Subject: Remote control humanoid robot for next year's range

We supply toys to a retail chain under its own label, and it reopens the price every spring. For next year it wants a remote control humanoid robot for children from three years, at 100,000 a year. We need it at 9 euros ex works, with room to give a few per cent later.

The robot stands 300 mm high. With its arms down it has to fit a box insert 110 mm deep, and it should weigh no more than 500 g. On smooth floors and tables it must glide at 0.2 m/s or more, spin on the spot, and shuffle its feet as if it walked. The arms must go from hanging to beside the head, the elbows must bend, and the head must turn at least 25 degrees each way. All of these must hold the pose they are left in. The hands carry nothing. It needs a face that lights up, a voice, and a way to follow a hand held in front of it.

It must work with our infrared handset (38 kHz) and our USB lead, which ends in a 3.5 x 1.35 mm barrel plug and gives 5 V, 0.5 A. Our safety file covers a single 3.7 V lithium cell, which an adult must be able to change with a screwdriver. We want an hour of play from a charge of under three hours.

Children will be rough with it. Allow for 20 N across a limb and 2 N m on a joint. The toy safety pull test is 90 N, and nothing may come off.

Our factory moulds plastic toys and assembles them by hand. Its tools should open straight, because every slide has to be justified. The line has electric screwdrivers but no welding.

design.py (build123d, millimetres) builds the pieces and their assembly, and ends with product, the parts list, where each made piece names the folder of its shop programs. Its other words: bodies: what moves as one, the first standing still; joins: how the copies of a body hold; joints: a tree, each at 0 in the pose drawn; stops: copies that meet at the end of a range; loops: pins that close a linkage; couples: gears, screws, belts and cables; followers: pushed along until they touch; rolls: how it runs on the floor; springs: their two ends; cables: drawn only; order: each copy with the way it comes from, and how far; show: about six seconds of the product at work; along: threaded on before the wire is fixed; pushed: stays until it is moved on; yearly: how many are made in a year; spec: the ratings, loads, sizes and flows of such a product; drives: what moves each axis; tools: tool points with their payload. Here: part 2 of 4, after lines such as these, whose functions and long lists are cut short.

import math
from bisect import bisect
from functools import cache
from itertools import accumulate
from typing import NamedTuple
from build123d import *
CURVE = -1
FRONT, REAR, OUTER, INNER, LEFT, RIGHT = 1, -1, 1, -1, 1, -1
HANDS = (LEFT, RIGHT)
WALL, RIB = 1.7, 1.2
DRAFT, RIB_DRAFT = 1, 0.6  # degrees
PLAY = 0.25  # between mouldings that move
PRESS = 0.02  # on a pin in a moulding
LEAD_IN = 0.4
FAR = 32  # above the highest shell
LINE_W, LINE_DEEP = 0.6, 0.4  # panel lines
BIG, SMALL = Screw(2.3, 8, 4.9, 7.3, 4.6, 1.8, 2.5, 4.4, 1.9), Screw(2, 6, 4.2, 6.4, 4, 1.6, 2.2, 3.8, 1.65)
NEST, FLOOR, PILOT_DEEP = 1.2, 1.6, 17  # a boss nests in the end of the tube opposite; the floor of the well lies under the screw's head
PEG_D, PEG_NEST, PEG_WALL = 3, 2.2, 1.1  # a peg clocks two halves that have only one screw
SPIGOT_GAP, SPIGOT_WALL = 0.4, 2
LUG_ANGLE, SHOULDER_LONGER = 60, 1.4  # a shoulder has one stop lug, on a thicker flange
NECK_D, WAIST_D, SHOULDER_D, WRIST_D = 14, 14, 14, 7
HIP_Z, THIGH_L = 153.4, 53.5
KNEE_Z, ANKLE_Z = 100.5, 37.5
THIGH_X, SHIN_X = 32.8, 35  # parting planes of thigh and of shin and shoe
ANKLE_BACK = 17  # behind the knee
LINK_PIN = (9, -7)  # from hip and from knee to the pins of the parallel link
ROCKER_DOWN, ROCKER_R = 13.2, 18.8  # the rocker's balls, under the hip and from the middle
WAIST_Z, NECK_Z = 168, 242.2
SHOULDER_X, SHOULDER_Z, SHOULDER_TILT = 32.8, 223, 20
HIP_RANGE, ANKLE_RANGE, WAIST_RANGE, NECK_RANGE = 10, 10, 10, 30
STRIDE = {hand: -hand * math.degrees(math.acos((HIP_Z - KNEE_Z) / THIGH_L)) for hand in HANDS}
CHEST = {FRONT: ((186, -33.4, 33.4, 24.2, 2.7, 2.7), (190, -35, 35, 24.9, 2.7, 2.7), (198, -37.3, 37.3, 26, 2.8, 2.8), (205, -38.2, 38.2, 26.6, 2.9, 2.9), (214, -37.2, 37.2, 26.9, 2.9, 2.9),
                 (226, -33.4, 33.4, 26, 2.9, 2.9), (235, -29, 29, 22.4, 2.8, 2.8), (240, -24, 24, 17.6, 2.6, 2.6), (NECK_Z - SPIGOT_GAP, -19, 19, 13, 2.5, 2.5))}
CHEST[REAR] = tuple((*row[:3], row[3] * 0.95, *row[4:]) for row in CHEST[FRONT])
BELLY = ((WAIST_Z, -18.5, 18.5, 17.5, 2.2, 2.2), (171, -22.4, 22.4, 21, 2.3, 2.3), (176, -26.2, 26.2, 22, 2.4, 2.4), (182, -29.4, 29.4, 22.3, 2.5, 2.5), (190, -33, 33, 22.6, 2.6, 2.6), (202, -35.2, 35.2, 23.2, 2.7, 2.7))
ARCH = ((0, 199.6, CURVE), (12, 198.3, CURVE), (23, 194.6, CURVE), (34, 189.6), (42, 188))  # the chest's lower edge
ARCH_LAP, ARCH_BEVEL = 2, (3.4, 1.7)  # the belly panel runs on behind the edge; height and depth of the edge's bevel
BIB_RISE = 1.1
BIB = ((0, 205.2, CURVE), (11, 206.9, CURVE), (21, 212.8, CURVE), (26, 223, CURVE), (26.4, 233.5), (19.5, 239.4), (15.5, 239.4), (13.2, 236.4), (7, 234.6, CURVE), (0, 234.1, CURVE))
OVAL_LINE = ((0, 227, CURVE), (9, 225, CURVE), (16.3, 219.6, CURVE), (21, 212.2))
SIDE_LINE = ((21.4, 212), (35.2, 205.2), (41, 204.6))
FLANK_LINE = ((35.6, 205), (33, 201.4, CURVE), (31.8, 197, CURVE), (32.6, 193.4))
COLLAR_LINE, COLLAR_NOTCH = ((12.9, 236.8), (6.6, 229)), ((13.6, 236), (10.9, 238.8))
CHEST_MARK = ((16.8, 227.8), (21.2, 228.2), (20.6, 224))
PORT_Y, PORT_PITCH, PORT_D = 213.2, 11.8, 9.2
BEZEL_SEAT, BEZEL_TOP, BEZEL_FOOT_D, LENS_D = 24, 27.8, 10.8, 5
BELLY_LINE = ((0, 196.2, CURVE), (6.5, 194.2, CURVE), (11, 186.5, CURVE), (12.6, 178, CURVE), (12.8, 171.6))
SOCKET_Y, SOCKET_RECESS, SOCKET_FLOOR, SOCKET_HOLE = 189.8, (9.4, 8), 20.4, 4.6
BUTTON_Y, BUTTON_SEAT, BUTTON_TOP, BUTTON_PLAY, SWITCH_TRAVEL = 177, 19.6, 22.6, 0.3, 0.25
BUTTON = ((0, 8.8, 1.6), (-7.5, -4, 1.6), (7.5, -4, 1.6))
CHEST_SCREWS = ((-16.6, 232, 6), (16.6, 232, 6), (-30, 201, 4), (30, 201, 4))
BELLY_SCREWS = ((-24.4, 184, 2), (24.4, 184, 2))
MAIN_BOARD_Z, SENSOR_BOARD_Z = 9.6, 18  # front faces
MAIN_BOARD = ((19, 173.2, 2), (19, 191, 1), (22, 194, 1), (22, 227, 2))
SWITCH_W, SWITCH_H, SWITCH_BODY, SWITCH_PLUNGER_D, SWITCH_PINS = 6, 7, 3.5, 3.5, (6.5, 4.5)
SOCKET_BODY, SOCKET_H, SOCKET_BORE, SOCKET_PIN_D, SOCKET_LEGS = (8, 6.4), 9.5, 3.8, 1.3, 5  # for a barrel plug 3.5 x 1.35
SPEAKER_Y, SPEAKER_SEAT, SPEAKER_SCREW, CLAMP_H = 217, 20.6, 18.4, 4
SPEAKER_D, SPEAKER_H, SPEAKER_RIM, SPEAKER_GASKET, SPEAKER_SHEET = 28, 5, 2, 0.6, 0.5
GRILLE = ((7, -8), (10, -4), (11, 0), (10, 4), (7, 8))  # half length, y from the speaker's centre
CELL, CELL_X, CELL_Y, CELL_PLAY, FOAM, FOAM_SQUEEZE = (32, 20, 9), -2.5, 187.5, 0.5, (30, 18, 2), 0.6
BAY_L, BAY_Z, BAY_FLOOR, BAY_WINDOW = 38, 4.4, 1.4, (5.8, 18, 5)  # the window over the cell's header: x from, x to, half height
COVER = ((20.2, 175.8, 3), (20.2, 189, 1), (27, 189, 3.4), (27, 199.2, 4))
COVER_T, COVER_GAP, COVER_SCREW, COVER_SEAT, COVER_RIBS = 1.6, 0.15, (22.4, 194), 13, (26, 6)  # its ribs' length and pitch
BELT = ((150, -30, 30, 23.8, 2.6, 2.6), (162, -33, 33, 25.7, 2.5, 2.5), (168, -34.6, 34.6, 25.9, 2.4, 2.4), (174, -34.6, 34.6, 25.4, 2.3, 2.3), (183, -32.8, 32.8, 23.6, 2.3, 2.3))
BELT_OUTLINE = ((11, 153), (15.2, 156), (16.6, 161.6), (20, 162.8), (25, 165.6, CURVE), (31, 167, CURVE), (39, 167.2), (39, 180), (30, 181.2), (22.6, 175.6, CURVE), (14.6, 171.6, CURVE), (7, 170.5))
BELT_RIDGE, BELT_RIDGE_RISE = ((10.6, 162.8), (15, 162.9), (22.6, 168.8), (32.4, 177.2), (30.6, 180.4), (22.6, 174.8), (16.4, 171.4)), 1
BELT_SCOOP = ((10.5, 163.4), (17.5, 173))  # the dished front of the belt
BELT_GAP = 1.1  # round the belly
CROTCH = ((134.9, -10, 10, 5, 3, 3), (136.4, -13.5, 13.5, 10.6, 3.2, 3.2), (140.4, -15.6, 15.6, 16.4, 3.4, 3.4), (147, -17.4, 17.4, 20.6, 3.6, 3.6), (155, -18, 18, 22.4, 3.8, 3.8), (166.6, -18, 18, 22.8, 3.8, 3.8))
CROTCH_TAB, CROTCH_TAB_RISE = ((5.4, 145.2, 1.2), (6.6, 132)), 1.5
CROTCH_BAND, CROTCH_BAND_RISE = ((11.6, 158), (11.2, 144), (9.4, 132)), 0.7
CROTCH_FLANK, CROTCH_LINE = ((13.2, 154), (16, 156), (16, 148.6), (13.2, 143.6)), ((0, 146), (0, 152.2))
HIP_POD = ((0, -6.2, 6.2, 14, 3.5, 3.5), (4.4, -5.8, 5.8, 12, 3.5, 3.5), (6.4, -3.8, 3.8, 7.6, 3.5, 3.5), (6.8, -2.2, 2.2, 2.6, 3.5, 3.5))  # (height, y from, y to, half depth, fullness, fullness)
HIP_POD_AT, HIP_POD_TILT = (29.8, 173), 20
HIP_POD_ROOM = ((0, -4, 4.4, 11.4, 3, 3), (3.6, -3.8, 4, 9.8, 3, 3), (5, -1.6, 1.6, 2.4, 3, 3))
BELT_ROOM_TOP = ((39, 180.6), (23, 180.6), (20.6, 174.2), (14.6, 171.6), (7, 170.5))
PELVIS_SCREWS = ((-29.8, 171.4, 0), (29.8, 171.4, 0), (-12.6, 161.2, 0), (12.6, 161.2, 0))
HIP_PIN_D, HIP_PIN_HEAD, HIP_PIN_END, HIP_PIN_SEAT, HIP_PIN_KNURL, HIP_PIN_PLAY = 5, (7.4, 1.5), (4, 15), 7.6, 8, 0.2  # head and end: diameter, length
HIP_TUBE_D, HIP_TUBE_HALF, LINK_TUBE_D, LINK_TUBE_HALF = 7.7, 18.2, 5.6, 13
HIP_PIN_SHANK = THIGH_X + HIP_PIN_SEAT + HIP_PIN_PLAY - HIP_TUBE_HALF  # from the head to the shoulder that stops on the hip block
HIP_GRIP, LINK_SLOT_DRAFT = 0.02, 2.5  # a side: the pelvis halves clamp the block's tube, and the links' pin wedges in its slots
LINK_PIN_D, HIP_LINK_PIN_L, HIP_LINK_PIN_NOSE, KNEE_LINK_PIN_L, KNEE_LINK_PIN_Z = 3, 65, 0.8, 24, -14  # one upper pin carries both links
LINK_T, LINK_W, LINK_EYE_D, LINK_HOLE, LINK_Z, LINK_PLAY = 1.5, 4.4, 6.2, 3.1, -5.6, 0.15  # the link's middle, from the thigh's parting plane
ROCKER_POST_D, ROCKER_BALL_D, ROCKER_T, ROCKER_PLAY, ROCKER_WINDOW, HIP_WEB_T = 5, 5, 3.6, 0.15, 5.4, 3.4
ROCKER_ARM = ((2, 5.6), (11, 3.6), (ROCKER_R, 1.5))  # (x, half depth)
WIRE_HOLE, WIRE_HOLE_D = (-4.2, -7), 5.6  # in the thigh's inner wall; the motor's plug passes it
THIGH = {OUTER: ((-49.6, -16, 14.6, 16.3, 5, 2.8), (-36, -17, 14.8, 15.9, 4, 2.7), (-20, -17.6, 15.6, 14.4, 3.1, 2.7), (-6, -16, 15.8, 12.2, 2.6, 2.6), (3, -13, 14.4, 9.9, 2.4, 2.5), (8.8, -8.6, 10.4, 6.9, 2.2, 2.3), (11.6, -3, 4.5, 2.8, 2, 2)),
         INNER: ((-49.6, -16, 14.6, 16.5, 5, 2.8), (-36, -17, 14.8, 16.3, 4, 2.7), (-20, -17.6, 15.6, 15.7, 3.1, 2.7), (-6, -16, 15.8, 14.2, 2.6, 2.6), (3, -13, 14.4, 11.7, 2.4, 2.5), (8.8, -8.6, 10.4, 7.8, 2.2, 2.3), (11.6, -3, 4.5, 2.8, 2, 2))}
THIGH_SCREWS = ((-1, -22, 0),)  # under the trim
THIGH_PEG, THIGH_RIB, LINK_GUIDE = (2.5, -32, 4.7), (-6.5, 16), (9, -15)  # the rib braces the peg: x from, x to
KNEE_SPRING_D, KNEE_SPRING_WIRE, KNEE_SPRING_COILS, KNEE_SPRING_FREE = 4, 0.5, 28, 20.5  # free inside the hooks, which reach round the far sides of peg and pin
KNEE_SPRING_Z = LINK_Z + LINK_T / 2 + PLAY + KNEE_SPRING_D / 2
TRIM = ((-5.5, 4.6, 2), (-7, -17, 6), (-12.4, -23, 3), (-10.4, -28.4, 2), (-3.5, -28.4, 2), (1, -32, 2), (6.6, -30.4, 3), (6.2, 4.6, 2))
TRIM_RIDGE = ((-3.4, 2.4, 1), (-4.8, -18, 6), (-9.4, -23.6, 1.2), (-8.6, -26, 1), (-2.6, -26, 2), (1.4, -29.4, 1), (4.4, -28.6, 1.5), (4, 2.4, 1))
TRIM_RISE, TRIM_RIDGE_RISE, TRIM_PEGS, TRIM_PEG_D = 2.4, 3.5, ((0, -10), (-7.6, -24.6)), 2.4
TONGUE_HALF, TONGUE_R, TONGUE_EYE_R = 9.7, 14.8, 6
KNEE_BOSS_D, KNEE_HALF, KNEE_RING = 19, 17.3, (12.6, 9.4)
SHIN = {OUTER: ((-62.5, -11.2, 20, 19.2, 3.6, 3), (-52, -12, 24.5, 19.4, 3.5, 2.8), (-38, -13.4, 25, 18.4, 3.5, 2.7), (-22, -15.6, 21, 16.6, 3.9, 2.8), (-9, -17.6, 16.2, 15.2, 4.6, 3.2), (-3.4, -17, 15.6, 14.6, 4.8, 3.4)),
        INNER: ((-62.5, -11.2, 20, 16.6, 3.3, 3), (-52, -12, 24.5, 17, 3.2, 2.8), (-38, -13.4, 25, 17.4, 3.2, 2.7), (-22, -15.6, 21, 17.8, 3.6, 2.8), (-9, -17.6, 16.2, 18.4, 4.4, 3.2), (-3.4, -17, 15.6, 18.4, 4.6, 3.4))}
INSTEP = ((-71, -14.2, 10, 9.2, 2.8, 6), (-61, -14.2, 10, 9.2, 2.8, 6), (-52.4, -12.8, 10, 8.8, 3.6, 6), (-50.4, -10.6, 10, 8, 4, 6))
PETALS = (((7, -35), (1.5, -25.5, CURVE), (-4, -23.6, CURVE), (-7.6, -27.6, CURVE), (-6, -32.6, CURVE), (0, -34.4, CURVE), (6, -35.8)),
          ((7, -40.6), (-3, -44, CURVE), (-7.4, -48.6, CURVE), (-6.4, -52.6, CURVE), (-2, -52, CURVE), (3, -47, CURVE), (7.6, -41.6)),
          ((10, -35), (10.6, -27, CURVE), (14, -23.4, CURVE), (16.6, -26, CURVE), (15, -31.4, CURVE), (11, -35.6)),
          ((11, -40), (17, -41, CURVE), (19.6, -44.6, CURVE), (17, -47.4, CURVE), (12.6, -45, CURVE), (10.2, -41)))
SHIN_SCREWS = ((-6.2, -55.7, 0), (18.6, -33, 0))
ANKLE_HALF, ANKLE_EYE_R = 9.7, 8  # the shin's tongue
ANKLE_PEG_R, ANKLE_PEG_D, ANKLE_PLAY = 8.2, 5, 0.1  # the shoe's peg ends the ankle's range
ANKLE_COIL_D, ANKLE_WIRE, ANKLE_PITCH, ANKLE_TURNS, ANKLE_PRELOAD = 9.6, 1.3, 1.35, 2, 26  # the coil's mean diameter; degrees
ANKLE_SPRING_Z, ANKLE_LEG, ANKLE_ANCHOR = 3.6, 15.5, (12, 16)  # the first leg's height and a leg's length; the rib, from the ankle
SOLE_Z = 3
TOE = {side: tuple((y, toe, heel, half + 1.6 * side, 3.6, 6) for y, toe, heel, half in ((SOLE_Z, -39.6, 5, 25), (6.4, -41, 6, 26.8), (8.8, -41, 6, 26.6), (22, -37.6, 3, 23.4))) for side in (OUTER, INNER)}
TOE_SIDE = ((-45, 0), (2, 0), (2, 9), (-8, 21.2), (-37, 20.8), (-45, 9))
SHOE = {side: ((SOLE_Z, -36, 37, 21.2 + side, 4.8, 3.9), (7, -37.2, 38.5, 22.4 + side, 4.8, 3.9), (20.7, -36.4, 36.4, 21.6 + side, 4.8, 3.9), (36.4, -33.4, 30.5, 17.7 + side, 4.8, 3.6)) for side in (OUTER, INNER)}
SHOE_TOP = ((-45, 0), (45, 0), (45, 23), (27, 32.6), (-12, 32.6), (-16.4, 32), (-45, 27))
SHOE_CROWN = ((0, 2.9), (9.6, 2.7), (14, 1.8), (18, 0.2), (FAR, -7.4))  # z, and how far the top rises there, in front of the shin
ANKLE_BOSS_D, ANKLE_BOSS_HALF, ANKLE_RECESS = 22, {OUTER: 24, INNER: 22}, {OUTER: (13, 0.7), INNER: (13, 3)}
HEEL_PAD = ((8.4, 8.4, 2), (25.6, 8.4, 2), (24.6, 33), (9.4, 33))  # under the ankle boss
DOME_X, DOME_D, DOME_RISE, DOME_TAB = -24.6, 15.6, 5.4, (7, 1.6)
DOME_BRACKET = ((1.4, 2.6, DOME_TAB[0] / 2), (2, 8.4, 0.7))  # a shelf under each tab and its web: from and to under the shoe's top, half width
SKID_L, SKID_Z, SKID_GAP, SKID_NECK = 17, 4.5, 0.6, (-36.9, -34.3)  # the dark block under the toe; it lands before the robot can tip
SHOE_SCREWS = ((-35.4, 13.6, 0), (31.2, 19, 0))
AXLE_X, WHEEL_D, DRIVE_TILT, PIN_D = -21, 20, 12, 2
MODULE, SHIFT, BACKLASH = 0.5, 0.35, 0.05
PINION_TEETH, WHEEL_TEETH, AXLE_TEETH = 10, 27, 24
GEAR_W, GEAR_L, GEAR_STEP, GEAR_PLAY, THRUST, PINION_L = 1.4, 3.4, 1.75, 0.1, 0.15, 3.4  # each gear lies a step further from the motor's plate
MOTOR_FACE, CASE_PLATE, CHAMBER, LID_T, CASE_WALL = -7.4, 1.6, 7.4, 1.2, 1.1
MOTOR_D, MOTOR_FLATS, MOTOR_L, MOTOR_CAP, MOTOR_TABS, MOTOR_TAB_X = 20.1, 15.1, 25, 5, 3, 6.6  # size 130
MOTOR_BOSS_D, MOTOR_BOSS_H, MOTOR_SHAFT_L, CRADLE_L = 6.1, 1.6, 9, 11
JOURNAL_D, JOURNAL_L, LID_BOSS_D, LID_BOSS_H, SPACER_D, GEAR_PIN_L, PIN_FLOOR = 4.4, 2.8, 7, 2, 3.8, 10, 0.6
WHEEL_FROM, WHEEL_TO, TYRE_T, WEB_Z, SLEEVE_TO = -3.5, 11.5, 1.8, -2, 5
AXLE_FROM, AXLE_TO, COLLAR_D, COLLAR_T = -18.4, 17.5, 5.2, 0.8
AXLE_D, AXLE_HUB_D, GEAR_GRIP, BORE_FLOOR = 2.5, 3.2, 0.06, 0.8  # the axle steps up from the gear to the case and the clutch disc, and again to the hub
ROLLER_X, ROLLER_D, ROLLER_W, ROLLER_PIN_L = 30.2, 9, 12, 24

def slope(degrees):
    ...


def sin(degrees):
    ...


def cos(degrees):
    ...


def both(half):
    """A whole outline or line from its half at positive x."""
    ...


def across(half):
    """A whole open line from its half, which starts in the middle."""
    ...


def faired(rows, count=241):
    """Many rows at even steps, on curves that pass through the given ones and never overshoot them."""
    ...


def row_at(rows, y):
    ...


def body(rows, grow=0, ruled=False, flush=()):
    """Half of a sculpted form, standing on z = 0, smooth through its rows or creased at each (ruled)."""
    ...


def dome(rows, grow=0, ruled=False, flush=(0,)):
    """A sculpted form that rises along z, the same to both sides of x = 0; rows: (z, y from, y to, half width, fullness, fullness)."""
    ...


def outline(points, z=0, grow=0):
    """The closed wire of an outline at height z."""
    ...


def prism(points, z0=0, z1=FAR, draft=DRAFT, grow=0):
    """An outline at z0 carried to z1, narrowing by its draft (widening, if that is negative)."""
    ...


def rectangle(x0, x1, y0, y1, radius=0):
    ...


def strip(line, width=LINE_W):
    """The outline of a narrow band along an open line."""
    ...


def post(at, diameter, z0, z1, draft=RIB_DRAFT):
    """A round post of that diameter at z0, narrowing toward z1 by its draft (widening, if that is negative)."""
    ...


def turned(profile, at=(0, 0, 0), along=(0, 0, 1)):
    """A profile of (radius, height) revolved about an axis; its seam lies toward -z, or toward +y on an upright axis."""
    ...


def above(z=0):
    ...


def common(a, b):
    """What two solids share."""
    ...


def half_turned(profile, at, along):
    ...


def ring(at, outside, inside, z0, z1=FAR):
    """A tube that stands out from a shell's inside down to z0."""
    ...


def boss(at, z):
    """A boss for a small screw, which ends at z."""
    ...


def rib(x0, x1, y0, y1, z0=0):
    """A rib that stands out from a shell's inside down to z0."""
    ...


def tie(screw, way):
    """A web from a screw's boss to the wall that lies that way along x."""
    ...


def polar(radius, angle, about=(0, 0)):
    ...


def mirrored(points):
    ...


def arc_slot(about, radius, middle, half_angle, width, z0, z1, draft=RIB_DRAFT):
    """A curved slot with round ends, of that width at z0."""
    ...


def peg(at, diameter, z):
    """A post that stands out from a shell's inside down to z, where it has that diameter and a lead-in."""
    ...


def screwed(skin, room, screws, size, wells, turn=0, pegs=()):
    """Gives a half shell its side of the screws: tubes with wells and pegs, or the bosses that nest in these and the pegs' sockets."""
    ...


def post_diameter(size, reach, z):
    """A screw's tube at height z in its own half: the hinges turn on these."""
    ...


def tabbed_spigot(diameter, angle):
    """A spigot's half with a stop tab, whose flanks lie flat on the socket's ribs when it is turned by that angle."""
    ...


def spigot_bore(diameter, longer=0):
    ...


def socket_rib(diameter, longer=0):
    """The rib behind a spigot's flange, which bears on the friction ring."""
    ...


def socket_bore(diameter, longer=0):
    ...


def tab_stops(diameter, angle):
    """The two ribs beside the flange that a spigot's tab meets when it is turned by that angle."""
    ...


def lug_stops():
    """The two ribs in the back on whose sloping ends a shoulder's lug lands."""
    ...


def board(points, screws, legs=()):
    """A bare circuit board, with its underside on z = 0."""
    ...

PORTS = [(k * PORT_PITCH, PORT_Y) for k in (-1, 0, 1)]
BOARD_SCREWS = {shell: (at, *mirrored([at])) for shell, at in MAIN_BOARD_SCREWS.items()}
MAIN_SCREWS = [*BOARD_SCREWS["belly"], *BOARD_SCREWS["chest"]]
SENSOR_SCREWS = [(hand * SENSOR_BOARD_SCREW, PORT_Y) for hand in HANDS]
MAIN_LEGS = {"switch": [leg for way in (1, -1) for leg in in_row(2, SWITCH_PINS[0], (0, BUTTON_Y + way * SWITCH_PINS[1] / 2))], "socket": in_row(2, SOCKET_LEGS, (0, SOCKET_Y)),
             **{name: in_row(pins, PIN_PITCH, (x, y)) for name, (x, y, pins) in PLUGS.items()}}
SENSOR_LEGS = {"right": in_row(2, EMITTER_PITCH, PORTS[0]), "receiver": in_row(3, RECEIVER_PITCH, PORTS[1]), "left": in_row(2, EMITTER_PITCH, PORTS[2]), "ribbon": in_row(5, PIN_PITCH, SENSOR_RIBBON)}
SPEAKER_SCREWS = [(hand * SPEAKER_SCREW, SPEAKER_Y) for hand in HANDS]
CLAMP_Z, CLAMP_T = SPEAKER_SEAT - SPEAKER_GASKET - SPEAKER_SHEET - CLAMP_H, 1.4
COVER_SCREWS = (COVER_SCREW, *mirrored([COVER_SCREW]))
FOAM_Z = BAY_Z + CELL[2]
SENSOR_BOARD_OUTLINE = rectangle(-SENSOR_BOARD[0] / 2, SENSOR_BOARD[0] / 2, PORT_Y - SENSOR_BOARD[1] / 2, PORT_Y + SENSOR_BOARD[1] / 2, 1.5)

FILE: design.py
def shoulder_root(hand):
    """The frame in which the shoulder's spigot points to -y."""
    return Pos(hand * SHOULDER_X, SHOULDER_Z) * Rot(0, 0, hand * (SHOULDER_TILT - 90))


def shoulder_flats(depth):
    return [shoulder_root(hand) * prism(rectangle(-17, 17, -SPIGOT_GAP - depth, 20), 0, FAR, -RIB_DRAFT) for hand in HANDS]


def below_arch(grow=0, draft=DRAFT):
    return prism((*across(ARCH), (42, 160), (-42, 160)), 0, FAR, -draft, grow - 22 * slope(draft) * cos(60))


def arch_bevel():
    """What the bevel along the chest's lower edge takes away."""
    sections = []
    for x, y, *_ in across((*ARCH[:3], (29, 192.1), (32.6, 190.3))):
        _, _, wide, high, power, _ = row_at(faired(CHEST[FRONT]), y)
        z = high * (1 - (abs(x) / wide) ** power) ** (1 / power)
        out = Vector(math.copysign((abs(x) / wide) ** (power - 1) / wide, x), 0, (z / high) ** (power - 1) / high).normalized()
        size, edge, up = 1.15 - (abs(x) / 32.6) ** 3 * 1.5, Vector(x, y, z), Vector(0, 1, 0)
        low, top = (edge + up * (ARCH_BEVEL[0] * t) - out * (ARCH_BEVEL[1] * (size - t)) for t in (-0.5, 1.9))
        sections.append(Wire.make_polygon([low, top, top + out * 4, low + out * 8]))
    return Solid.make_loft(sections)


def torso_sockets(side):
    """Ribs, stops and bores for neck and shoulders: (what the room loses, what it gains)."""
    neck, roots = Pos(0, NECK_Z), [shoulder_root(hand) for hand in HANDS]
    ribs = [neck * each for each in (socket_rib(NECK_D), *tab_stops(NECK_D, NECK_RANGE))] + [root * socket_rib(SHOULDER_D, SHOULDER_LONGER) for root in roots]
    if side == REAR:
        ribs += [root * stop for root in roots for stop in lug_stops()]
    return ribs, [neck * socket_bore(NECK_D), *(root * socket_bore(SHOULDER_D, SHOULDER_LONGER) for root in roots)]


@cache
def chest():
    rows, (ribs, bores) = CHEST[FRONT], torso_sockets(FRONT)
    line = lambda points: prism(strip(points), 2, FAR, 0)
    with BuildPart() as skin:
        add(body(rows))
        add([line(way) - body(rows, -LINE_DEEP) for points in (SIDE_LINE, FLANK_LINE, COLLAR_NOTCH) for way in (points, mirrored(points))], mode=Mode.SUBTRACT)
        add(common(body(rows, BIB_RISE), prism(both(BIB), 2, FAR, 0)))
        marks = [line(across(OVAL_LINE)), line(COLLAR_LINE), line(mirrored(COLLAR_LINE)), prism(CHEST_MARK, 2, FAR, 0), prism(mirrored(CHEST_MARK), 2, FAR, 0)]
        add([mark - body(rows, BIB_RISE - 0.5) for mark in marks], mode=Mode.SUBTRACT)
        add([*shoulder_flats(0), below_arch()], mode=Mode.SUBTRACT)
        add(arch_bevel(), mode=Mode.SUBTRACT)
    with BuildPart() as room:
        add(body(rows, -WALL))
        add(below_arch(WALL, -DRAFT) - body(BELLY, 0.1), mode=Mode.SUBTRACT)  # the lip that lies on the belly panel
        add([*shoulder_flats(WALL), *ribs], mode=Mode.SUBTRACT)
        add(rib(-PORT_PITCH - 6, PORT_PITCH + 6, PORT_Y - 6, PORT_Y + 6, BEZEL_SEAT), mode=Mode.SUBTRACT)
        add([boss(at, MAIN_BOARD_Z) for at in BOARD_SCREWS["chest"]] + [boss(at, SENSOR_BOARD_Z) for at in SENSOR_SCREWS], mode=Mode.SUBTRACT)
        add([*bores, *(post(at, PORT_D + 0.2, BEZEL_SEAT, FAR) for at in PORTS)])
    return screwed(skin.part, room.part, CHEST_SCREWS, BIG, wells=False)


@cache
def belly():
    """The dark panel under the chest, with the charge socket, the button and the front half of the waist's spigot."""
    wide, high = SOCKET_RECESS
    recess = rectangle(-wide / 2, wide / 2, SOCKET_Y - high / 2, SOCKET_Y + high / 2, 1.4)
    button = tuple((x, BUTTON_Y + y, radius) for x, y, radius in BUTTON)
    with BuildPart() as skin:
        add(common(body(BELLY), below_arch(ARCH_LAP, -DRAFT)))
        add(prism(strip(across(BELLY_LINE)), 10, FAR, 0) - body(BELLY, -LINE_DEEP), mode=Mode.SUBTRACT)
        add(prism(recess, SOCKET_FLOOR, FAR, -DRAFT), mode=Mode.SUBTRACT)
        add(Pos(0, WAIST_Z) * tabbed_spigot(WAIST_D, WAIST_RANGE))
    with BuildPart() as room:
        add(body(BELLY, -WALL, flush=(-1,)))
        add([prism(recess, SOCKET_H + MAIN_BOARD_Z + 0.1, FAR, -DRAFT, RIB), prism(button, BUTTON_SEAT, FAR, -DRAFT, RIB + PLAY)], mode=Mode.SUBTRACT)
        add([boss(at, MAIN_BOARD_Z) for at in BOARD_SCREWS["belly"]], mode=Mode.SUBTRACT)
        add([post((0, SOCKET_Y), SOCKET_HOLE, 17, FAR, 0), prism(button, 17, 24, RIB_DRAFT, PLAY + 0.05), prism(button, 14, BUTTON_SEAT, 0, 1.1), Pos(0, WAIST_Z) * spigot_bore(WAIST_D)])
    return screwed(skin.part, room.part, BELLY_SCREWS, BIG, wells=False)


def cell_bay():
    """What the back's outside loses to the bay, and the bay's walls and floor."""
    half, (x, y) = CELL[1] / 2 + CELL_PLAY, COVER_SCREW
    bay, fence, pocket = rectangle(-BAY_L / 2, BAY_L / 2, CELL_Y - half, CELL_Y + half, 0.8), CELL_X + CELL[0] / 2 + CELL_PLAY, SMALL.tube / 2 + LEAD_IN
    with BuildPart() as hollow:
        add(prism(bay, BAY_Z, FAR, -RIB_DRAFT))
        add([prism(rectangle(fence, fence + RIB, *sorted((CELL_Y + way * (half - 2.5), CELL_Y + way * (half + 1)))), BAY_Z, FOAM_Z - 1, RIB_DRAFT) for way in (1, -1)], mode=Mode.SUBTRACT)  # the leads lie beyond these
        add(prism(rectangle(-x - pocket, x + pocket, y - pocket, y + pocket, pocket - 0.4), COVER_SEAT, FAR, -RIB_DRAFT))  # for the cover's tubes
        add(prism(rectangle(*BAY_WINDOW[:2], CELL_Y - BAY_WINDOW[2], CELL_Y + BAY_WINDOW[2], 1), BAY_Z - BAY_FLOOR, BAY_Z, 0))
        add([post(at, SMALL.pilot, COVER_SEAT, COVER_SEAT - SMALL.length) for at in COVER_SCREWS])
    rebate = prism(both(COVER), 8, FAR, -RIB_DRAFT, COVER_GAP) - body(BELLY, -COVER_T)
    walls = [prism(bay, BAY_Z - BAY_FLOOR, FAR, -RIB_DRAFT, 2 * RIB), prism(both(((COVER[-1][0], *COVER[2][1:]), COVER[-1])), COVER_SEAT - BAY_FLOOR, FAR, -RIB_DRAFT, RIB - 0.1),
             *(post(at, SMALL.boss + 0.4, COVER_SEAT - SMALL.length - 1, FAR, -RIB_DRAFT) for at in COVER_SCREWS),
             *(prism(strip((at, screw[:2]), 5), COVER_SEAT - 1, FAR, -RIB_DRAFT) for at, screw in zip(COVER_SCREWS, CHEST_SCREWS[:1:-1]))]  # webs to the back's nearest tubes
    return [rebate, hollow.part], walls


@cache
def back():
    """The rear shell"""
    hollows, walls = cell_bay()
    rows, (ribs, bores), edge = CHEST[REAR], torso_sockets(REAR), ARCH[3][1]
    over = lambda y: prism(rectangle(-50, 50, y, 260))
    with BuildPart() as skin:
        add(common(body(rows), over(edge)))
        add(body(BELLY))
        add(shoulder_flats(0), mode=Mode.SUBTRACT)
        add([prism(rectangle(-half, half, SPEAKER_Y + y - 0.9, SPEAKER_Y + y + 0.9, 0.7), SPEAKER_SEAT + 0.6, FAR, -DRAFT) for half, y in GRILLE], mode=Mode.SUBTRACT)
        for hollow in hollows:
            add(hollow, mode=Mode.SUBTRACT)
        add(Pos(0, WAIST_Z) * tabbed_spigot(WAIST_D, WAIST_RANGE))
    with BuildPart() as room:
        add(common(body(rows, -WALL), over(edge + WALL)))
        add(body(BELLY, -WALL, flush=(-1,)))
        add([*shoulder_flats(WALL), *ribs], mode=Mode.SUBTRACT)
        add(turned(((SPEAKER_D / 2 - 2, SPEAKER_SEAT), (SPEAKER_D / 2 + 0.15, SPEAKER_SEAT), (SPEAKER_D / 2 + 0.3, SPEAKER_SEAT - 1.6), (SPEAKER_D / 2 + 1.4, SPEAKER_SEAT - 1.6),
                    (SPEAKER_D / 2 + 1.6, FAR), (SPEAKER_D / 2 - 2.2, FAR)), (0, SPEAKER_Y, 0)), mode=Mode.SUBTRACT)  # the speaker's seat
        add([boss(at, CLAMP_Z + CLAMP_T) for at in SPEAKER_SCREWS], mode=Mode.SUBTRACT)
        add(walls, mode=Mode.SUBTRACT)
        add([*bores, Pos(0, WAIST_Z) * spigot_bore(WAIST_D)])
    return screwed(skin.part, room.part, (*CHEST_SCREWS, *BELLY_SCREWS), BIG, wells=True)


def cover_cap():
    """The cover's outer form, which reaches into the back."""
    return common(body(BELLY), prism(both(COVER), 8, FAR, 0))


def cover_seat():
    return body(BELLY, 0.03 - COVER_T)


def cover_posts():
    """Three ribs press the foam on the cell; two tubes take the screws."""
    (length, pitch), z = COVER_RIBS, FOAM_Z + FOAM[2] - FOAM_SQUEEZE
    ribs = [rib(CELL_X - length / 2, CELL_X + length / 2, CELL_Y + k * pitch - RIB / 2, CELL_Y + k * pitch + RIB / 2, z) for k in (-1, 0, 1)]
    return [*ribs, *(peg(at, SMALL.tube, COVER_SEAT) for at in COVER_SCREWS)]


def cover_wells():
    return [post(at, SMALL.well, COVER_SEAT + FLOOR, FAR, -RIB_DRAFT) + post(at, SMALL.clear, COVER_SEAT, COVER_SEAT + FLOOR, 0) for at in COVER_SCREWS]


def make_cell_cover():
    """Lies in the back, flush with its lower part; the cell is changed through it"""
    with BuildPart() as inside:
        add(cover_seat())
        add(cover_posts(), mode=Mode.SUBTRACT)
    with BuildPart() as cover:
        add(cover_cap())
        add(inside.part, mode=Mode.SUBTRACT)
        add(cover_wells(), mode=Mode.SUBTRACT)
    return cover.part


def make_sensor_bezel():
    """Stands on the sensor board, and shades its emitter or receiver from the next."""
    r, foot, bore = PORT_D / 2, BEZEL_FOOT_D / 2, LENS_D / 2 + 0.15
    with BuildPart() as bezel:
        add(turned(((foot - 1.3, SENSOR_BOARD_Z), (foot, SENSOR_BOARD_Z), (foot - 0.1, BEZEL_SEAT), (r, BEZEL_SEAT), (r - 0.06, BEZEL_TOP - 0.4), (r - 0.4, BEZEL_TOP), (r - 1.1, BEZEL_TOP),
                    (bore, BEZEL_TOP - 1.4), (bore, BEZEL_SEAT - 1), (foot - 1.4, BEZEL_SEAT - 1.8))))
    return bezel.part


def button_room():
    return prism(BUTTON, BUTTON_SEAT - 1, BUTTON_TOP - 1.5, DRAFT, -1.1)


def make_power_button():
    with BuildPart() as button:
        add(prism(BUTTON, BUTTON_SEAT, BUTTON_TOP - 0.5))
        add(prism(BUTTON, BUTTON_TOP - 0.5, BUTTON_TOP, 40, -0.05))
        add(prism(BUTTON, BUTTON_SEAT - 1, BUTTON_SEAT, 0, 0.9))  # the flange behind the panel
        add(button_room(), mode=Mode.SUBTRACT)
        add(post((0, 0), 2.6, BUTTON_TOP - 1.5, MAIN_BOARD_Z + SWITCH_H + BUTTON_PLAY))  # the stem, just clear of the switch
    return button.part


def make_speaker_clamp():
    """A ring that presses the speaker's rim on its seat"""
    r = SPEAKER_D / 2
    with BuildPart() as clamp:
        with BuildSketch(Plane.XY.offset(CLAMP_Z)):
            Circle(r)
            SlotCenterToCenter(2 * SPEAKER_SCREW, 5.4)
        extrude(amount=CLAMP_T)
        add(post((0, 0), SPEAKER_D, CLAMP_Z + CLAMP_T, CLAMP_Z + CLAMP_H, DRAFT))
        add(post((0, 0), SPEAKER_D - 3, CLAMP_Z, FAR, -DRAFT), mode=Mode.SUBTRACT)
        add([post((x, 0), SMALL.clear, CLAMP_Z, FAR, 0) for x, _ in SPEAKER_SCREWS], mode=Mode.SUBTRACT)
    return clamp.part


def make_main_board():
    return board(both(MAIN_BOARD), MAIN_SCREWS, [leg for part in MAIN_LEGS.values() for leg in part])


def make_sensor_board():
    return board(SENSOR_BOARD_OUTLINE, SENSOR_SCREWS, [leg for part in SENSOR_LEGS.values() for leg in part])


# ---------------------------------------------------------------- Pelvis

ROCKER_Z = HIP_Z - ROCKER_DOWN


def hip_pods(rows):
    return [common(Pos(hand * HIP_POD_AT[0], HIP_POD_AT[1]) * Rot(0, 0, hand * HIP_POD_TILT) * Rot(0, hand * 90, 0) * dome(rows, ruled=True), above()) for hand in HANDS]


@cache
def pelvis(side):
    deck, hub, pin_y = WAIST_Z - SPIGOT_GAP, ROCKER_T / 2 + ROCKER_PLAY, HIP_Z + LINK_PIN[1]
    (low_x, low), (top_x, top) = BELT_SCOOP
    scoop = Solid.make_loft([Plane.XZ.offset(-y).location * outline(((-half, z), (half, z), (half + 8, z + 5), (-half - 8, z + 5))) for half, y, z in ((low_x, low, BELT[1][3] + 0.3), (top_x, top, BELT[1][3] - 1.6))], True)
    with BuildPart() as skin:
        add(common(body(BELT), prism(both(BELT_OUTLINE), grow=0.3)))
        add(body(CROTCH))
        add([common(body(CROTCH, rise, flush=(-1,)), prism(both(half), 0, FAR, RIB_DRAFT, 0.2)) for half, rise in ((CROTCH_BAND, CROTCH_BAND_RISE), (CROTCH_TAB, CROTCH_TAB_RISE))])
        add(hip_pods(HIP_POD))
        if side == FRONT:
            add([common(body(BELT, BELT_RIDGE_RISE), prism(ridge, 0, FAR, RIB_DRAFT)) for ridge in (BELT_RIDGE, mirrored(BELT_RIDGE))])
            add([common(body(CROTCH, CROTCH_BAND_RISE, flush=(-1,)), prism(flank, 6, FAR, RIB_DRAFT)) for flank in (CROTCH_FLANK, mirrored(CROTCH_FLANK))])
            add([scoop, prism(strip(CROTCH_LINE), 10, FAR, 0) - body(CROTCH, CROTCH_BAND_RISE - LINE_DEEP, flush=(-1,))], mode=Mode.SUBTRACT)
    with BuildPart() as room:
        add(common(body(BELT, -WALL - 0.5), prism(both((*BELT_OUTLINE[:7], *BELT_ROOM_TOP)), grow=0.3 - WALL)))
        add(body(CROTCH, -WALL, flush=(-1,)))
        add(hip_pods(HIP_POD_ROOM))
        add(rib(-10.4, 10.4, deck - WALL, deck - 0.1), mode=Mode.SUBTRACT)  # carries the waist
        add(body(BELLY, BELT_GAP, flush=(0,)))
        add([Pos(0, WAIST_Z) * each for each in (socket_rib(WAIST_D), *tab_stops(WAIST_D, WAIST_RANGE))], mode=Mode.SUBTRACT)
        add(rib(-6, 6, ROCKER_Z - hub - 3, ROCKER_Z - hub), mode=Mode.SUBTRACT)  # keeps the rocker on its post
        if side == REAR:
            add([rib(*sorted((hand * (LINK_TUBE_HALF + 0.15), hand * 19)), pin_y - 3.2, pin_y + 3.2) for hand in HANDS], mode=Mode.SUBTRACT)  # hold the hip block sideways
        seat = HIP_TUBE_D / 2 - HIP_GRIP
        add([Pos(0, WAIST_Z) * socket_bore(WAIST_D), half_turned(((0, -20), (seat - 20 * slope(RIB_DRAFT), -20), (seat, 0), (seat - 20 * slope(RIB_DRAFT), 20), (0, 20)), (0, HIP_Z, 0), (1, 0, 0))])
        add(prism(rectangle(-20, 20, ROCKER_Z - hub + 0.05, ROCKER_Z + hub), 0, ROCKER_WINDOW))  # the rocker's arms pass
        if side == REAR:
            half = LINK_PIN_D / 2 - HIP_GRIP + LINK_PIN[0] * slope(LINK_SLOT_DRAFT)
            add(prism(rectangle(-20, 20, pin_y - half, pin_y + half), 0, LINK_PIN[0] + LINK_PIN_D / 2 + PLAY, LINK_SLOT_DRAFT))  # for the links' pin
        else:
            add(prism(rectangle(-20, 20, pin_y - 1.6, pin_y + 1.6), 0, 6.6, RIB_DRAFT))  # for the motors' wires
    return screwed(skin.part, room.part, PELVIS_SCREWS, BIG, wells=side == REAR)


HIP_SEATS = (((0, 0), HIP_PIN_END[0] - PRESS, HIP_TUBE_HALF), (LINK_PIN, LINK_PIN_D + 0.03, LINK_TUBE_HALF))  # place, diameter, half length

def hip_block(stock, draft):
    """The block with its pin holes smaller by that stock, as it leaves the mould."""
    r, shoulder, tip = ROCKER_POST_D / 2, ROCKER_T / 2 + ROCKER_PLAY - ROCKER_DOWN, -ROCKER_T / 2 - ROCKER_DOWN
    web = ((-3.4, -1), (0, 1), (LINK_PIN[0] + 1, LINK_PIN[1] + 1), (LINK_PIN[0] + 1, LINK_PIN[1] - 2), (5, shoulder), (-3.4, shoulder))
    with BuildPart() as half:
        add([post((0, 0), HIP_TUBE_D, 0, HIP_TUBE_HALF), post(LINK_PIN, LINK_TUBE_D, 0, LINK_TUBE_HALF), prism(strip(((0, 0), LINK_PIN), 2.4), 0, LINK_TUBE_HALF - 0.6, RIB_DRAFT)])
        add([prism(web, 0, HIP_WEB_T / 2), half_turned(((0, tip), (r - LEAD_IN, tip), (r, tip + LEAD_IN), (r, 0), (0, 0)), (0, 0, 0), (0, 1, 0))])  # the rocker's post and its web
        for at, diameter, mouth in HIP_SEATS:
            add(post(at, diameter - stock, mouth, 0, draft), mode=Mode.SUBTRACT)
            add(post(at, diameter + LEAD_IN, mouth, mouth - 1, 30), mode=Mode.SUBTRACT)
        mirror(about=Plane.XY)
    return half.part


def make_hip_block():
    """Takes the knurled pins of both hips and the links' pin in reamed holes, and carries the rocker"""
    return hip_block(0, 0)


def make_rocker():
    """Swings between the thighs, so that one goes forward as the other goes back."""
    half, bore = ROCKER_T / 2, ROCKER_POST_D / 2 + 0.1
    with BuildPart() as rocker:
        add(prism(both((*((x, -deep) for x, deep in ROCKER_ARM), *reversed(ROCKER_ARM))), 0, half))
        add([turned(((0, 0), (ROCKER_BALL_D / 2, 0), (*polar(ROCKER_BALL_D / 2, 20), CURVE), polar(ROCKER_BALL_D / 2, 40), (0, ROCKER_BALL_D / 2 * sin(40))), (hand * ROCKER_R, 0, 0)) for hand in HANDS])  # balls with two flats
        add(turned(((0, 0), (bore, 0), (bore, half - LEAD_IN), (bore + LEAD_IN, half), (0, half))), mode=Mode.SUBTRACT)
        mirror(about=Plane.XY)
    return rocker.part


def hip_pin_profile():
    r, end, (head_d, head_h), tip = HIP_PIN_D / 2, HIP_PIN_END[0] / 2, HIP_PIN_HEAD, -HIP_PIN_SHANK - HIP_PIN_END[1]
    return ((0, tip), (end - 0.3, tip), (end, tip + 0.6), (end, -HIP_PIN_SHANK), (r, -HIP_PIN_SHANK), (r, 0), (head_d / 2, 0), (head_d / 2, head_h - 0.3), (head_d / 2 - 0.3, head_h), (0, head_h))


def make_hip_pin():
    """Hardened; its thinner, knurled end passes the thigh's bearings and is pressed into the hip block up to the shoulder, and its head keeps the thigh on"""
    with BuildPart() as pin:
        add(turned(hip_pin_profile()))
    return pin.part


# ---------------------------------------------------------------- Legs

KNEE = (0, -THIGH_L)  # on the thigh
ANKLE = (ANKLE_BACK, ANKLE_Z - KNEE_Z)  # on the shin
CHEEK = {side: TONGUE_HALF + PLAY - side * (SHIN_X - THIGH_X) for side in (OUTER, INNER)}  # the shin's faces beside the knee's tongue
KNEE_SCREW = (0, 0, CHEEK[OUTER] - 0.1)
ANKLE_SCREW = (ANKLE_BACK, ANKLE_Z, ANKLE_HALF)
KNEE_LINK_Z = LINK_Z - SHIN_X + THIGH_X  # the link's middle, from the shin's parting plane


def tongue_outline():
    """The thigh's tongue: an arc in front that closes the knee's gap, and an eye behind."""
    x, y = KNEE
    return ((*polar(TONGUE_R, 145, KNEE),), (*polar(TONGUE_R, 166, KNEE), CURVE), (*polar(TONGUE_R, 187, KNEE), CURVE), polar(TONGUE_R, 208, KNEE),
            (x + TONGUE_EYE_R, y - TONGUE_EYE_R, TONGUE_EYE_R - 0.2), (x + TONGUE_EYE_R, y + 9))


def link_pin_arc(width, z0, z1, draft=RIB_DRAFT):
    """The way that the links' upper pin goes in the thigh."""
    return arc_slot((0, 0), math.hypot(*LINK_PIN), math.degrees(math.atan2(*LINK_PIN[::-1])), HIP_RANGE - 0.5, width, z0, z1, draft)


@cache
def thigh(side):
    rows, relief = THIGH[side], KNEE_BOSS_D + 2 * PLAY + 0.3
    near, far = (-LINK_Z + way * (LINK_T / 2 + LINK_PLAY) for way in (-1, 1))  # the link runs between these depths of the inner half
    with BuildPart() as skin:
        add(body(rows))
        add(post(KNEE, relief, TONGUE_HALF, FAR, -DRAFT), mode=Mode.SUBTRACT)  # for the shin's knee boss
        add(prism(tongue_outline(), 0, TONGUE_HALF))
        if side == INNER:
            add(post((0, 0), HIP_PIN_D + 3, 8, THIGH_X - HIP_TUBE_HALF - PLAY, DRAFT))  # bears on the hip block
        else:
            add(post((0, 0), HIP_PIN_HEAD[0] + 0.5, HIP_PIN_SEAT, FAR, -DRAFT), mode=Mode.SUBTRACT)
            add(post(LINK_GUIDE, PEG_D, 0, -near))  # backs the link while its eye takes the pin
    with BuildPart() as room:
        add(body(rows, -WALL))
        add(post(KNEE, relief + 2 * WALL, TONGUE_HALF - WALL, FAR, -DRAFT), mode=Mode.SUBTRACT)
        add(prism(rectangle(-TONGUE_R + 2.9, 7, KNEE[1] - 9, KNEE[1] + 7), 0, TONGUE_HALF - WALL))  # the tongue is open below and behind
        add(prism(rectangle(0, rows[0][2] - WALL - 0.1, KNEE[1], KNEE[1] + 8), 0, LINK_T / 2 - LINK_Z + 0.6))  # the link passes
        add(post((0, 0), HIP_PIN_D + 2.6, 0, FAR, -RIB_DRAFT), mode=Mode.SUBTRACT)  # the hip's bearing
        if side == OUTER:
            add(post((0, 0), HIP_PIN_HEAD[0] + 3.2, HIP_PIN_SEAT - WALL, FAR, -DRAFT), mode=Mode.SUBTRACT)
            add(rib(LINK_PIN[0] - 0.8, LINK_PIN[0] + 0.6, LINK_PIN[1] - 3, LINK_PIN[1] + 3), mode=Mode.SUBTRACT)  # keeps the links' pin from walking out
            add([post(LINK_GUIDE, PEG_D, 0, FAR, -RIB_DRAFT), rib(*THIGH_RIB, THIGH_PEG[1] - RIB / 2, THIGH_PEG[1] + RIB / 2)], mode=Mode.SUBTRACT)
            add([post(at, TRIM_PEG_D + 0.1, 6, FAR, 0) for at in TRIM_PEGS])
        else:
            # In a leg that is not yet fitted, the knee's spring seats the link's eye in this cradle, in line with the end of the slot
            add(link_pin_arc(LINK_EYE_D + 0.3 + 2 * RIB, near, FAR, -RIB_DRAFT) - prism(rectangle(0, FAR, -FAR, LINK_PIN[1] + 0.4), 0, far), mode=Mode.SUBTRACT)
            add(link_pin_arc(LINK_EYE_D + 0.3, far, 0, -RIB_DRAFT))
            add(link_pin_arc(LINK_PIN_D + 0.44, far, FAR))  # its ends stop the hip
            add(prism(rectangle(-ROCKER_BALL_D / 2 - 0.1, ROCKER_BALL_D / 2 + 0.1, -ROCKER_DOWN - 2.8, -ROCKER_DOWN + 2.5, 1), 5, FAR, 0))
            add(post(WIRE_HOLE, WIRE_HOLE_D, 5, FAR, 0))
        add(post((0, 0), HIP_PIN_D + 0.12, HIP_PIN_SEAT if side == OUTER else THIGH_X - HIP_TUBE_HALF, 0, -RIB_DRAFT))
        add(post(KNEE, post_diameter(BIG, KNEE_SCREW[2], SHIN_X - THIGH_X - side * TONGUE_HALF) + 0.2, 0, TONGUE_HALF + 1, 0))
    return screwed(skin.part, room.part, THIGH_SCREWS, BIG, wells=side == OUTER, pegs=[THIGH_PEG])


def trim_cap():
    """The trim's outer form, which reaches into the thigh."""
    with BuildPart() as cap:
        add(common(body(THIGH[OUTER], TRIM_RISE), prism(TRIM, 5, 22, 2.5)))
        add(common(body(THIGH[OUTER], TRIM_RIDGE_RISE), prism(TRIM_RIDGE, 7, 22, 2.5)))
    return cap.part


def trim_seat():
    return body(THIGH[OUTER], 0.04)


def trim_pegs():
    return [post(at, TRIM_PEG_D, z, 15, 0) for at, z in zip(TRIM_PEGS, (9, 10.4))]


@cache
def make_left_thigh_trim():
    with BuildPart() as trim:
        add(trim_cap())
        add(trim_seat(), mode=Mode.SUBTRACT)
        add(trim_pegs())
    return trim.part


def make_leg_link():
    """A steel strap that closes the parallelogram which keeps the shin upright"""
    with BuildPart() as link:
        with BuildSketch() as strap:
            with Locations((0, -THIGH_L / 2)):
                Rectangle(LINK_W, THIGH_L)
            with Locations((0, 0), KNEE):
                Circle(LINK_EYE_D / 2)
            fillet([corner for corner in strap.vertices() if abs(abs(corner.X) - LINK_W / 2) < 0.01], LINK_T)
            with Locations((0, 0), KNEE):
                Circle(LINK_HOLE / 2, mode=Mode.SUBTRACT)
        extrude(amount=LINK_T / 2, both=True)
    return link.part


def knee_spring_ends(hand):
    """Where the spring's hooks meet the thigh's peg and the link's lower pin, on the thigh."""
    top, pin = Vector(*THIGH_PEG[:2], KNEE_SPRING_Z), Vector(*KNEE, KNEE_SPRING_Z) + Vector(*LINK_PIN).rotate(Axis.Z, STRIDE[hand])
    way = (pin - top).normalized()
    return top + way * (PEG_D / 2 + 0.05), pin - way * (LINK_PIN_D / 2)


def knee_spring_length(hand):
    top, low = knee_spring_ends(hand)
    return (low - top).length


def knee_spring(hand):
    """Both knees have the same spring; each is drawn at the length that the stride gives it."""
    with BuildPart() as spring:
        with BuildSketch():
            Circle(KNEE_SPRING_D / 2)
            Circle(KNEE_SPRING_D / 2 - KNEE_SPRING_WIRE, mode=Mode.SUBTRACT)
        extrude(amount=knee_spring_length(hand))
    return spring.part


def make_left_knee_spring():
    return knee_spring(LEFT)


def make_right_knee_spring():
    return knee_spring(RIGHT)


ANKLE_LEAN = math.degrees(math.asin((ANKLE_COIL_D - ANKLE_WIRE - ANKLE_PEG_D) / 2 / ANKLE_PEG_R))  # the spring's legs close in toward the toe
ANKLE_START, ANKLE_WRAP = -90 - ANKLE_LEAN, 360 * ANKLE_TURNS + 180 + 2 * ANKLE_LEAN


def ankle_spring_path():
    """The wire's centre line about the ankle: a leg, the coil and the other leg."""
    coil = Rot(0, 0, ANKLE_START) * Edge.make_helix(ANKLE_PITCH, ANKLE_PITCH * ANKLE_WRAP / 360, ANKLE_COIL_D / 2, (0, 0, ANKLE_SPRING_Z))
    first, last = (Vector(*polar(ANKLE_LEG, 180 + way * ANKLE_LEAN)) for way in (-1, 1))
    return [Edge.make_line(coil @ 0 + first, coil @ 0), coil, Edge.make_line(coil @ 1, coil @ 1 + last)]


def make_ankle_spring():
    path = Wire(ankle_spring_path())
    with BuildPart() as spring:
        with BuildSketch(Plane(path @ 0, z_dir=path % 0)):
            Circle(ANKLE_WIRE / 2)
        sweep(path=path, transition=Transition.TRANSFORMED)
    return spring.part


def ankle_anchor():
    """The shin's rib between the spring's legs."""
    half = lambda r: (ANKLE_COIL_D - ANKLE_WIRE) / 2 / cos(ANKLE_LEAN) - r * slope(ANKLE_LEAN) - 0.04
    near, far = ANKLE_ANCHOR
    return prism([(ANKLE[0] - r, ANKLE[1] + way * half(r)) for r, way in ((near, 1), (far, 1), (far, -1), (near, -1))], ANKLE_SPRING_Z - ANKLE_WIRE, FAR, -RIB_DRAFT)


@cache
def shin(side):
    rows, cheek, boss_top = SHIN[side], CHEEK[side], KNEE_HALF - side * (SHIN_X - THIGH_X)
    relief, top = ANKLE_BOSS_D + 2 * PLAY + 0.4, rows[-1][0]
    neck = ((-4, ANKLE[1] + 11), (-4, ANKLE[1] - ANKLE_EYE_R), (ANKLE[0] + ANKLE_EYE_R, ANKLE[1] - ANKLE_EYE_R, ANKLE_EYE_R - 0.2), (ANKLE[0] + ANKLE_EYE_R, ANKLE[1] + 3), (ANKLE[0] + 4, ANKLE[1] + 13))
    link_face = side * KNEE_LINK_Z + LINK_T / 2 + LINK_PLAY + (KNEE_SPRING_D + PLAY) * (side == OUTER)  # where the pin's boss ends, beside the link or its spring
    link_bore = post(LINK_PIN, LINK_PIN_D - PRESS, max(side * z for z in (KNEE_LINK_PIN_Z, KNEE_LINK_PIN_Z + KNEE_LINK_PIN_L)) + 0.15, link_face, -RIB_DRAFT)  # blind; the pin's ends wedge in its taper
    with BuildPart() as skin:
        add(body(rows))
        if side == OUTER:
            add([prism(petal, 6, FAR, 0) - body(rows, -0.5) for petal in PETALS], mode=Mode.SUBTRACT)
        add(post(ANKLE, relief, ANKLE_HALF, FAR, -DRAFT), mode=Mode.SUBTRACT)  # for the shoe's ankle boss
        add(prism(neck, 0, ANKLE_HALF))
        add(body(INSTEP, ruled=True))
        add(turned(((0, 0), (KNEE_BOSS_D / 2 + 0.15, 0), (KNEE_BOSS_D / 2 - 0.1, boss_top - 1.4), (KNEE_BOSS_D / 2 - 1.5, boss_top), (0, boss_top))))
        add(post((0, 0), KNEE_RING[0], boss_top - 0.6, FAR, -5) - post((0, 0), KNEE_RING[1], boss_top - 1, FAR, 5), mode=Mode.SUBTRACT)
        if link_face < 0:
            add(post(LINK_PIN, LINK_PIN_D + 2.5, 0, link_face) - link_bore)
    with BuildPart() as room:
        add(body(rows, -WALL))
        add(post(ANKLE, relief + 2 * WALL, ANKLE_HALF - WALL, FAR, -DRAFT), mode=Mode.SUBTRACT)
        add(prism(neck, 0, ANKLE_HALF - WALL, grow=-WALL))
        add(body(INSTEP, -WALL, ruled=True, flush=(-1,)))
        add(prism(rectangle(-2, 6, ANKLE[1] - ANKLE_EYE_R - 1, ANKLE[1]), 0, 4))  # the wires pass
        add(post((0, 0), KNEE_BOSS_D + 0.2, cheek, FAR, -DRAFT), mode=Mode.SUBTRACT)
        add(prism(rectangle(-TONGUE_R - 0.2, rows[-1][2] - WALL - 0.3, top - 3, KNEE_BOSS_D), 0, cheek))  # the fork for the thigh's tongue
        add([post((0, 0), KNEE_BOSS_D - 2 * WALL - 1, 0, boss_top - WALL - 0.3, DRAFT), post((0, 0), BIG.boss, 0, boss_top - 1.4)])  # the pilot goes on past the screw's tip
        add(post(LINK_PIN, LINK_PIN_D + 2.5, max(link_face, 0), FAR, -RIB_DRAFT) - link_bore, mode=Mode.SUBTRACT)
        add(post(ANKLE, post_diameter(BIG, ANKLE_HALF, -side * ANKLE_HALF) + 0.25, 0, ANKLE_HALF + 1, 0))
        add(tie(SHIN_SCREWS[1], 1), mode=Mode.SUBTRACT)
        if side == OUTER:
            add(arc_slot(ANKLE, ANKLE_PEG_R, 180, ANKLE_RANGE - 0.5, ANKLE_PEG_D + 0.36, 2, ANKLE_HALF + 1, 0))  # its ends stop the ankle
            coil = ANKLE_COIL_D + ANKLE_WIRE + 2 * PLAY
            cradle = ring(ANKLE, coil + 2 * RIB, coil + 0.1, ANKLE_HALF - WALL - 2, ANKLE_HALF - 0.5)  # centres the coil until the shoe's tube comes
            add([ankle_anchor(), common(cradle, prism(rectangle(ANKLE[0], ANKLE[0] + FAR, ANKLE[1] - FAR, ANKLE[1] + FAR), draft=0))], mode=Mode.SUBTRACT)
    return screwed(skin.part, room.part, (KNEE_SCREW, *SHIN_SCREWS), BIG, wells=side == INNER)


def dome_seat():
    """The instep dome's place on the shoe's sloping top, with its axis along z."""
    (x1, y1), (x0, y0) = SHOE_TOP[-2:]
    return Plane((DOME_X, y0 + SHOE_CROWN[1][1] + (DOME_X - x0) * (y1 - y0) / (x1 - x0), 0), x_dir=(0, 0, 1), z_dir=(y0 - y1, x1 - x0, 0)).location


def shoe_top(grow=0):
    """All that lies under the shoe's top, which is crowned over the toes."""
    return Solid.make_loft([outline((*SHOE_TOP[:-2], *((x, y + rise) for x, y in SHOE_TOP[-2:])), z, grow - z * slope(DRAFT)) for z, rise in SHOE_CROWN], True)


def drive_seat():
    return Pos(AXLE_X, WHEEL_D / 2) * Rot(0, 0, DRIVE_TILT)


@cache
def shoe(side):
    ankle, boss_top, (recess_d, recess) = ANKLE_SCREW[:2], ANKLE_BOSS_HALF[side], ANKLE_RECESS[side]
    axle, roller, motor = (AXLE_X, WHEEL_D / 2), (ROLLER_X, ROLLER_D / 2), polar(GEAR_AT[-1], DRIVE_TILT, (AXLE_X, WHEEL_D / 2))
    cheek = ANKLE_HALF + ANKLE_PLAY
    with BuildPart() as skin:
        add(common(body(SHOE[side], ruled=True), shoe_top()))
        add(common(body(TOE[side], ruled=True), prism(TOE_SIDE)))
        add(prism(HEEL_PAD, 10, boss_top + 1))
        add(post(ankle, ANKLE_BOSS_D - 0.6, boss_top - 1.6, FAR, -15), mode=Mode.SUBTRACT)
        add(turned(((0, 0), (ANKLE_BOSS_D / 2 + 0.25, 0), (ANKLE_BOSS_D / 2 - 0.15, boss_top - 1.4), (ANKLE_BOSS_D / 2 - 1.6, boss_top), (0, boss_top)), (*ankle, 0)))
        add(post(ankle, recess_d - 0.6, boss_top - recess, FAR, -6), mode=Mode.SUBTRACT)
        add(post(roller, PIN_D + 2.8, 0, ROLLER_PIN_L / 2 + 2, DRAFT))  # the boss of the roller's pin lies partly under the sole
    with BuildPart() as room:
        add(common(body(SHOE[side], -WALL, ruled=True), shoe_top(-WALL)))
        add(common(body(TOE[side], -WALL, ruled=True), prism(TOE_SIDE, grow=-WALL)))
        add(prism(rectangle(HEEL_PAD[0][0] + 2.2, HEEL_PAD[1][0] - 2.2, 10.2, 24), 10, boss_top + 1 - WALL))
        add(post(ankle, ANKLE_BOSS_D - 2 * WALL, 0, boss_top - recess - WALL, DRAFT))
        add(prism(rectangle(-5.6, ANKLE_BACK + 13, 28, 52), 0, ANKLE_HALF + PLAY + 0.1))  # the opening for the shin
        add(Pos(0, KNEE_Z) * body(tuple((y, -15.6, 10, ANKLE_HALF, 3, 6) for y in (-72, -60)), ruled=True))
        add(dome_seat() * post((0, 0), DOME_D + 0.2, -WALL - 1.4, 2, 0))
        add(prism(rectangle(AXLE_X - 9.4, AXLE_X + (9.4 if side == OUTER else 19), 0, 6), 0, WHEEL_TO + 1.2 if side == OUTER else 0.3 - LID_TOP))  # window for wheel and gear case
        add(prism(rectangle(ROLLER_X - 5, ROLLER_X + 5, 0, 6), 0, ROLLER_W / 2 + 0.3))
        add(prism(rectangle(SKID_NECK[0] - 0.15, SKID_NECK[1] + 0.15, 0, 6), 0, SKID_L / 2 + side * SKID_Z + 0.15, RIB_DRAFT))  # slot for the skid
        add([dome_seat() * Plane.ZY.location * rib(-WALL - low, -WALL - high, -half, half, DOME_D / 2).mirror(Plane.XY) for high, low, half in DOME_BRACKET], mode=Mode.SUBTRACT)
        add(post(roller, PIN_D + 2, ROLLER_W / 2 + 0.3, FAR, -DRAFT), mode=Mode.SUBTRACT)
        add(post(roller, PIN_D, ROLLER_PIN_L / 2 + 0.2, 0, -DRAFT))
        add(tie(SHOE_SCREWS[0], -1), mode=Mode.SUBTRACT)
        if side == OUTER:
            add([ring(axle, AXLE_HUB_D + 3, AXLE_HUB_D + 0.24, WHEEL_TO + COLLAR_T + 0.15), ring(ankle, 12, BIG.tube + 0.9, cheek)], mode=Mode.SUBTRACT)
            add(ring(motor, MOTOR_BOSS_D + 2.8, MOTOR_BOSS_D + 0.15, MOTOR_FACE + MOTOR_L), mode=Mode.SUBTRACT)  # takes the motor's rear bearing
            add(peg(polar(ANKLE_PEG_R, 180, ankle), ANKLE_PEG_D - 0.06, ANKLE_SPRING_Z - ANKLE_WIRE - LEAD_IN), mode=Mode.SUBTRACT)
        else:
            add([ring(axle, LID_BOSS_D + 4.2, LID_BOSS_D + 0.15, -LID_TOP), post(ankle, BIG.tube + 3, cheek, FAR, -DRAFT)], mode=Mode.SUBTRACT)  # take the gear case and the shin's tongue
            add(ring(motor, 7.2, 4.8, 0.1 - LID_TOP), mode=Mode.SUBTRACT)  # keeps gear case and motor against the outer half
    return screwed(skin.part, room.part, (ANKLE_SCREW, *SHOE_SCREWS), BIG, wells=side == INNER, turn=90 * (side == OUTER))


def make_toe_skid():
    """Its grooves ride on the edges of a slot in the sole."""
    (front, rear), low, high = SKID_NECK, SOLE_Z - 0.05, SOLE_Z + WALL + 0.35
    section = ((front - 1.9, low), (front - 1.6, SKID_GAP, 0.8), (rear + 0.6, SKID_GAP, 0.8), (rear + 1.5, low), (rear, low), (rear, high), (rear + 0.9, high), (rear + 0.9, high + 1.1),
               (front - 0.8, high + 1.1), (front - 0.8, high), (front, high), (front, low))
    with BuildPart() as skid:
        add(prism(section, 0, SKID_L / 2, RIB_DRAFT))
        with BuildSketch(Plane.YZ):
            Polygon((0, SKID_L / 2 - 2.6), (2.6, SKID_L / 2), (0, SKID_L / 2), align=None)  # the bevelled ends
        extrude(amount=2 * FAR, both=True, mode=Mode.SUBTRACT)
        mirror(about=Plane.XY)
    return skid.part


def dome_room():
    r = DOME_D / 2 - 1.4
    return turned(((0, -WALL - 1.3), (r, -WALL - 1.3), (r - 0.1, -0.3), (r * 0.6, DOME_RISE * 0.47, CURVE), (0, DOME_RISE - 1.4)))


def make_instep_dome():
    r, (tab_w, tab_l) = DOME_D / 2, DOME_TAB
    with BuildPart() as cap:
        with BuildSketch(Plane.XZ):
            with BuildLine():
                Polyline((0, DOME_RISE), (0, -WALL - 1.3), (r, -WALL - 1.3), (r - 0.05, 0.2))
                TangentArc((0, DOME_RISE), (r - 0.05, 0.2), tangent=(1, 0))
            make_face()
        revolve(axis=Axis.Z)
        with Locations((0, 0, -WALL - 1.3)):
            Box(DOME_D + 2 * tab_l, tab_w, 1.1, align=(Align.CENTER, Align.CENTER, Align.MIN))  # tabs under the shoe's top
        add(dome_room(), mode=Mode.SUBTRACT)
    return cap.part


# ---------------------------------------------------------------- Wheel drive

GEAR_AT = list(accumulate([0, MODULE * (AXLE_TEETH + PINION_TEETH) / 2] + 3 * [MODULE * (WHEEL_TEETH + PINION_TEETH) / 2]))  # axle, three compound gears, motor
GEAR_RATIO = AXLE_TEETH / PINION_TEETH * (WHEEL_TEETH / PINION_TEETH) ** 3
CHAMBER_TOP = MOTOR_FACE - CASE_PLATE
LID_Z = CHAMBER_TOP - CHAMBER
LID_TOP = LID_Z - LID_T
GEAR_PIN_Z = MOTOR_FACE - PIN_FLOOR
LID_SCREWS = (-9.6, GEAR_AT[-1] + 6.2)
GEAR_Z = [CHAMBER_TOP - THRUST - GEAR_PLAY - k * GEAR_STEP for k in (3, 2, 1, 0)]  # faces toward the plate: axle gear, compound gears


def tip_radius(teeth, shift):
    return MODULE * (teeth / 2 + 1 + shift)
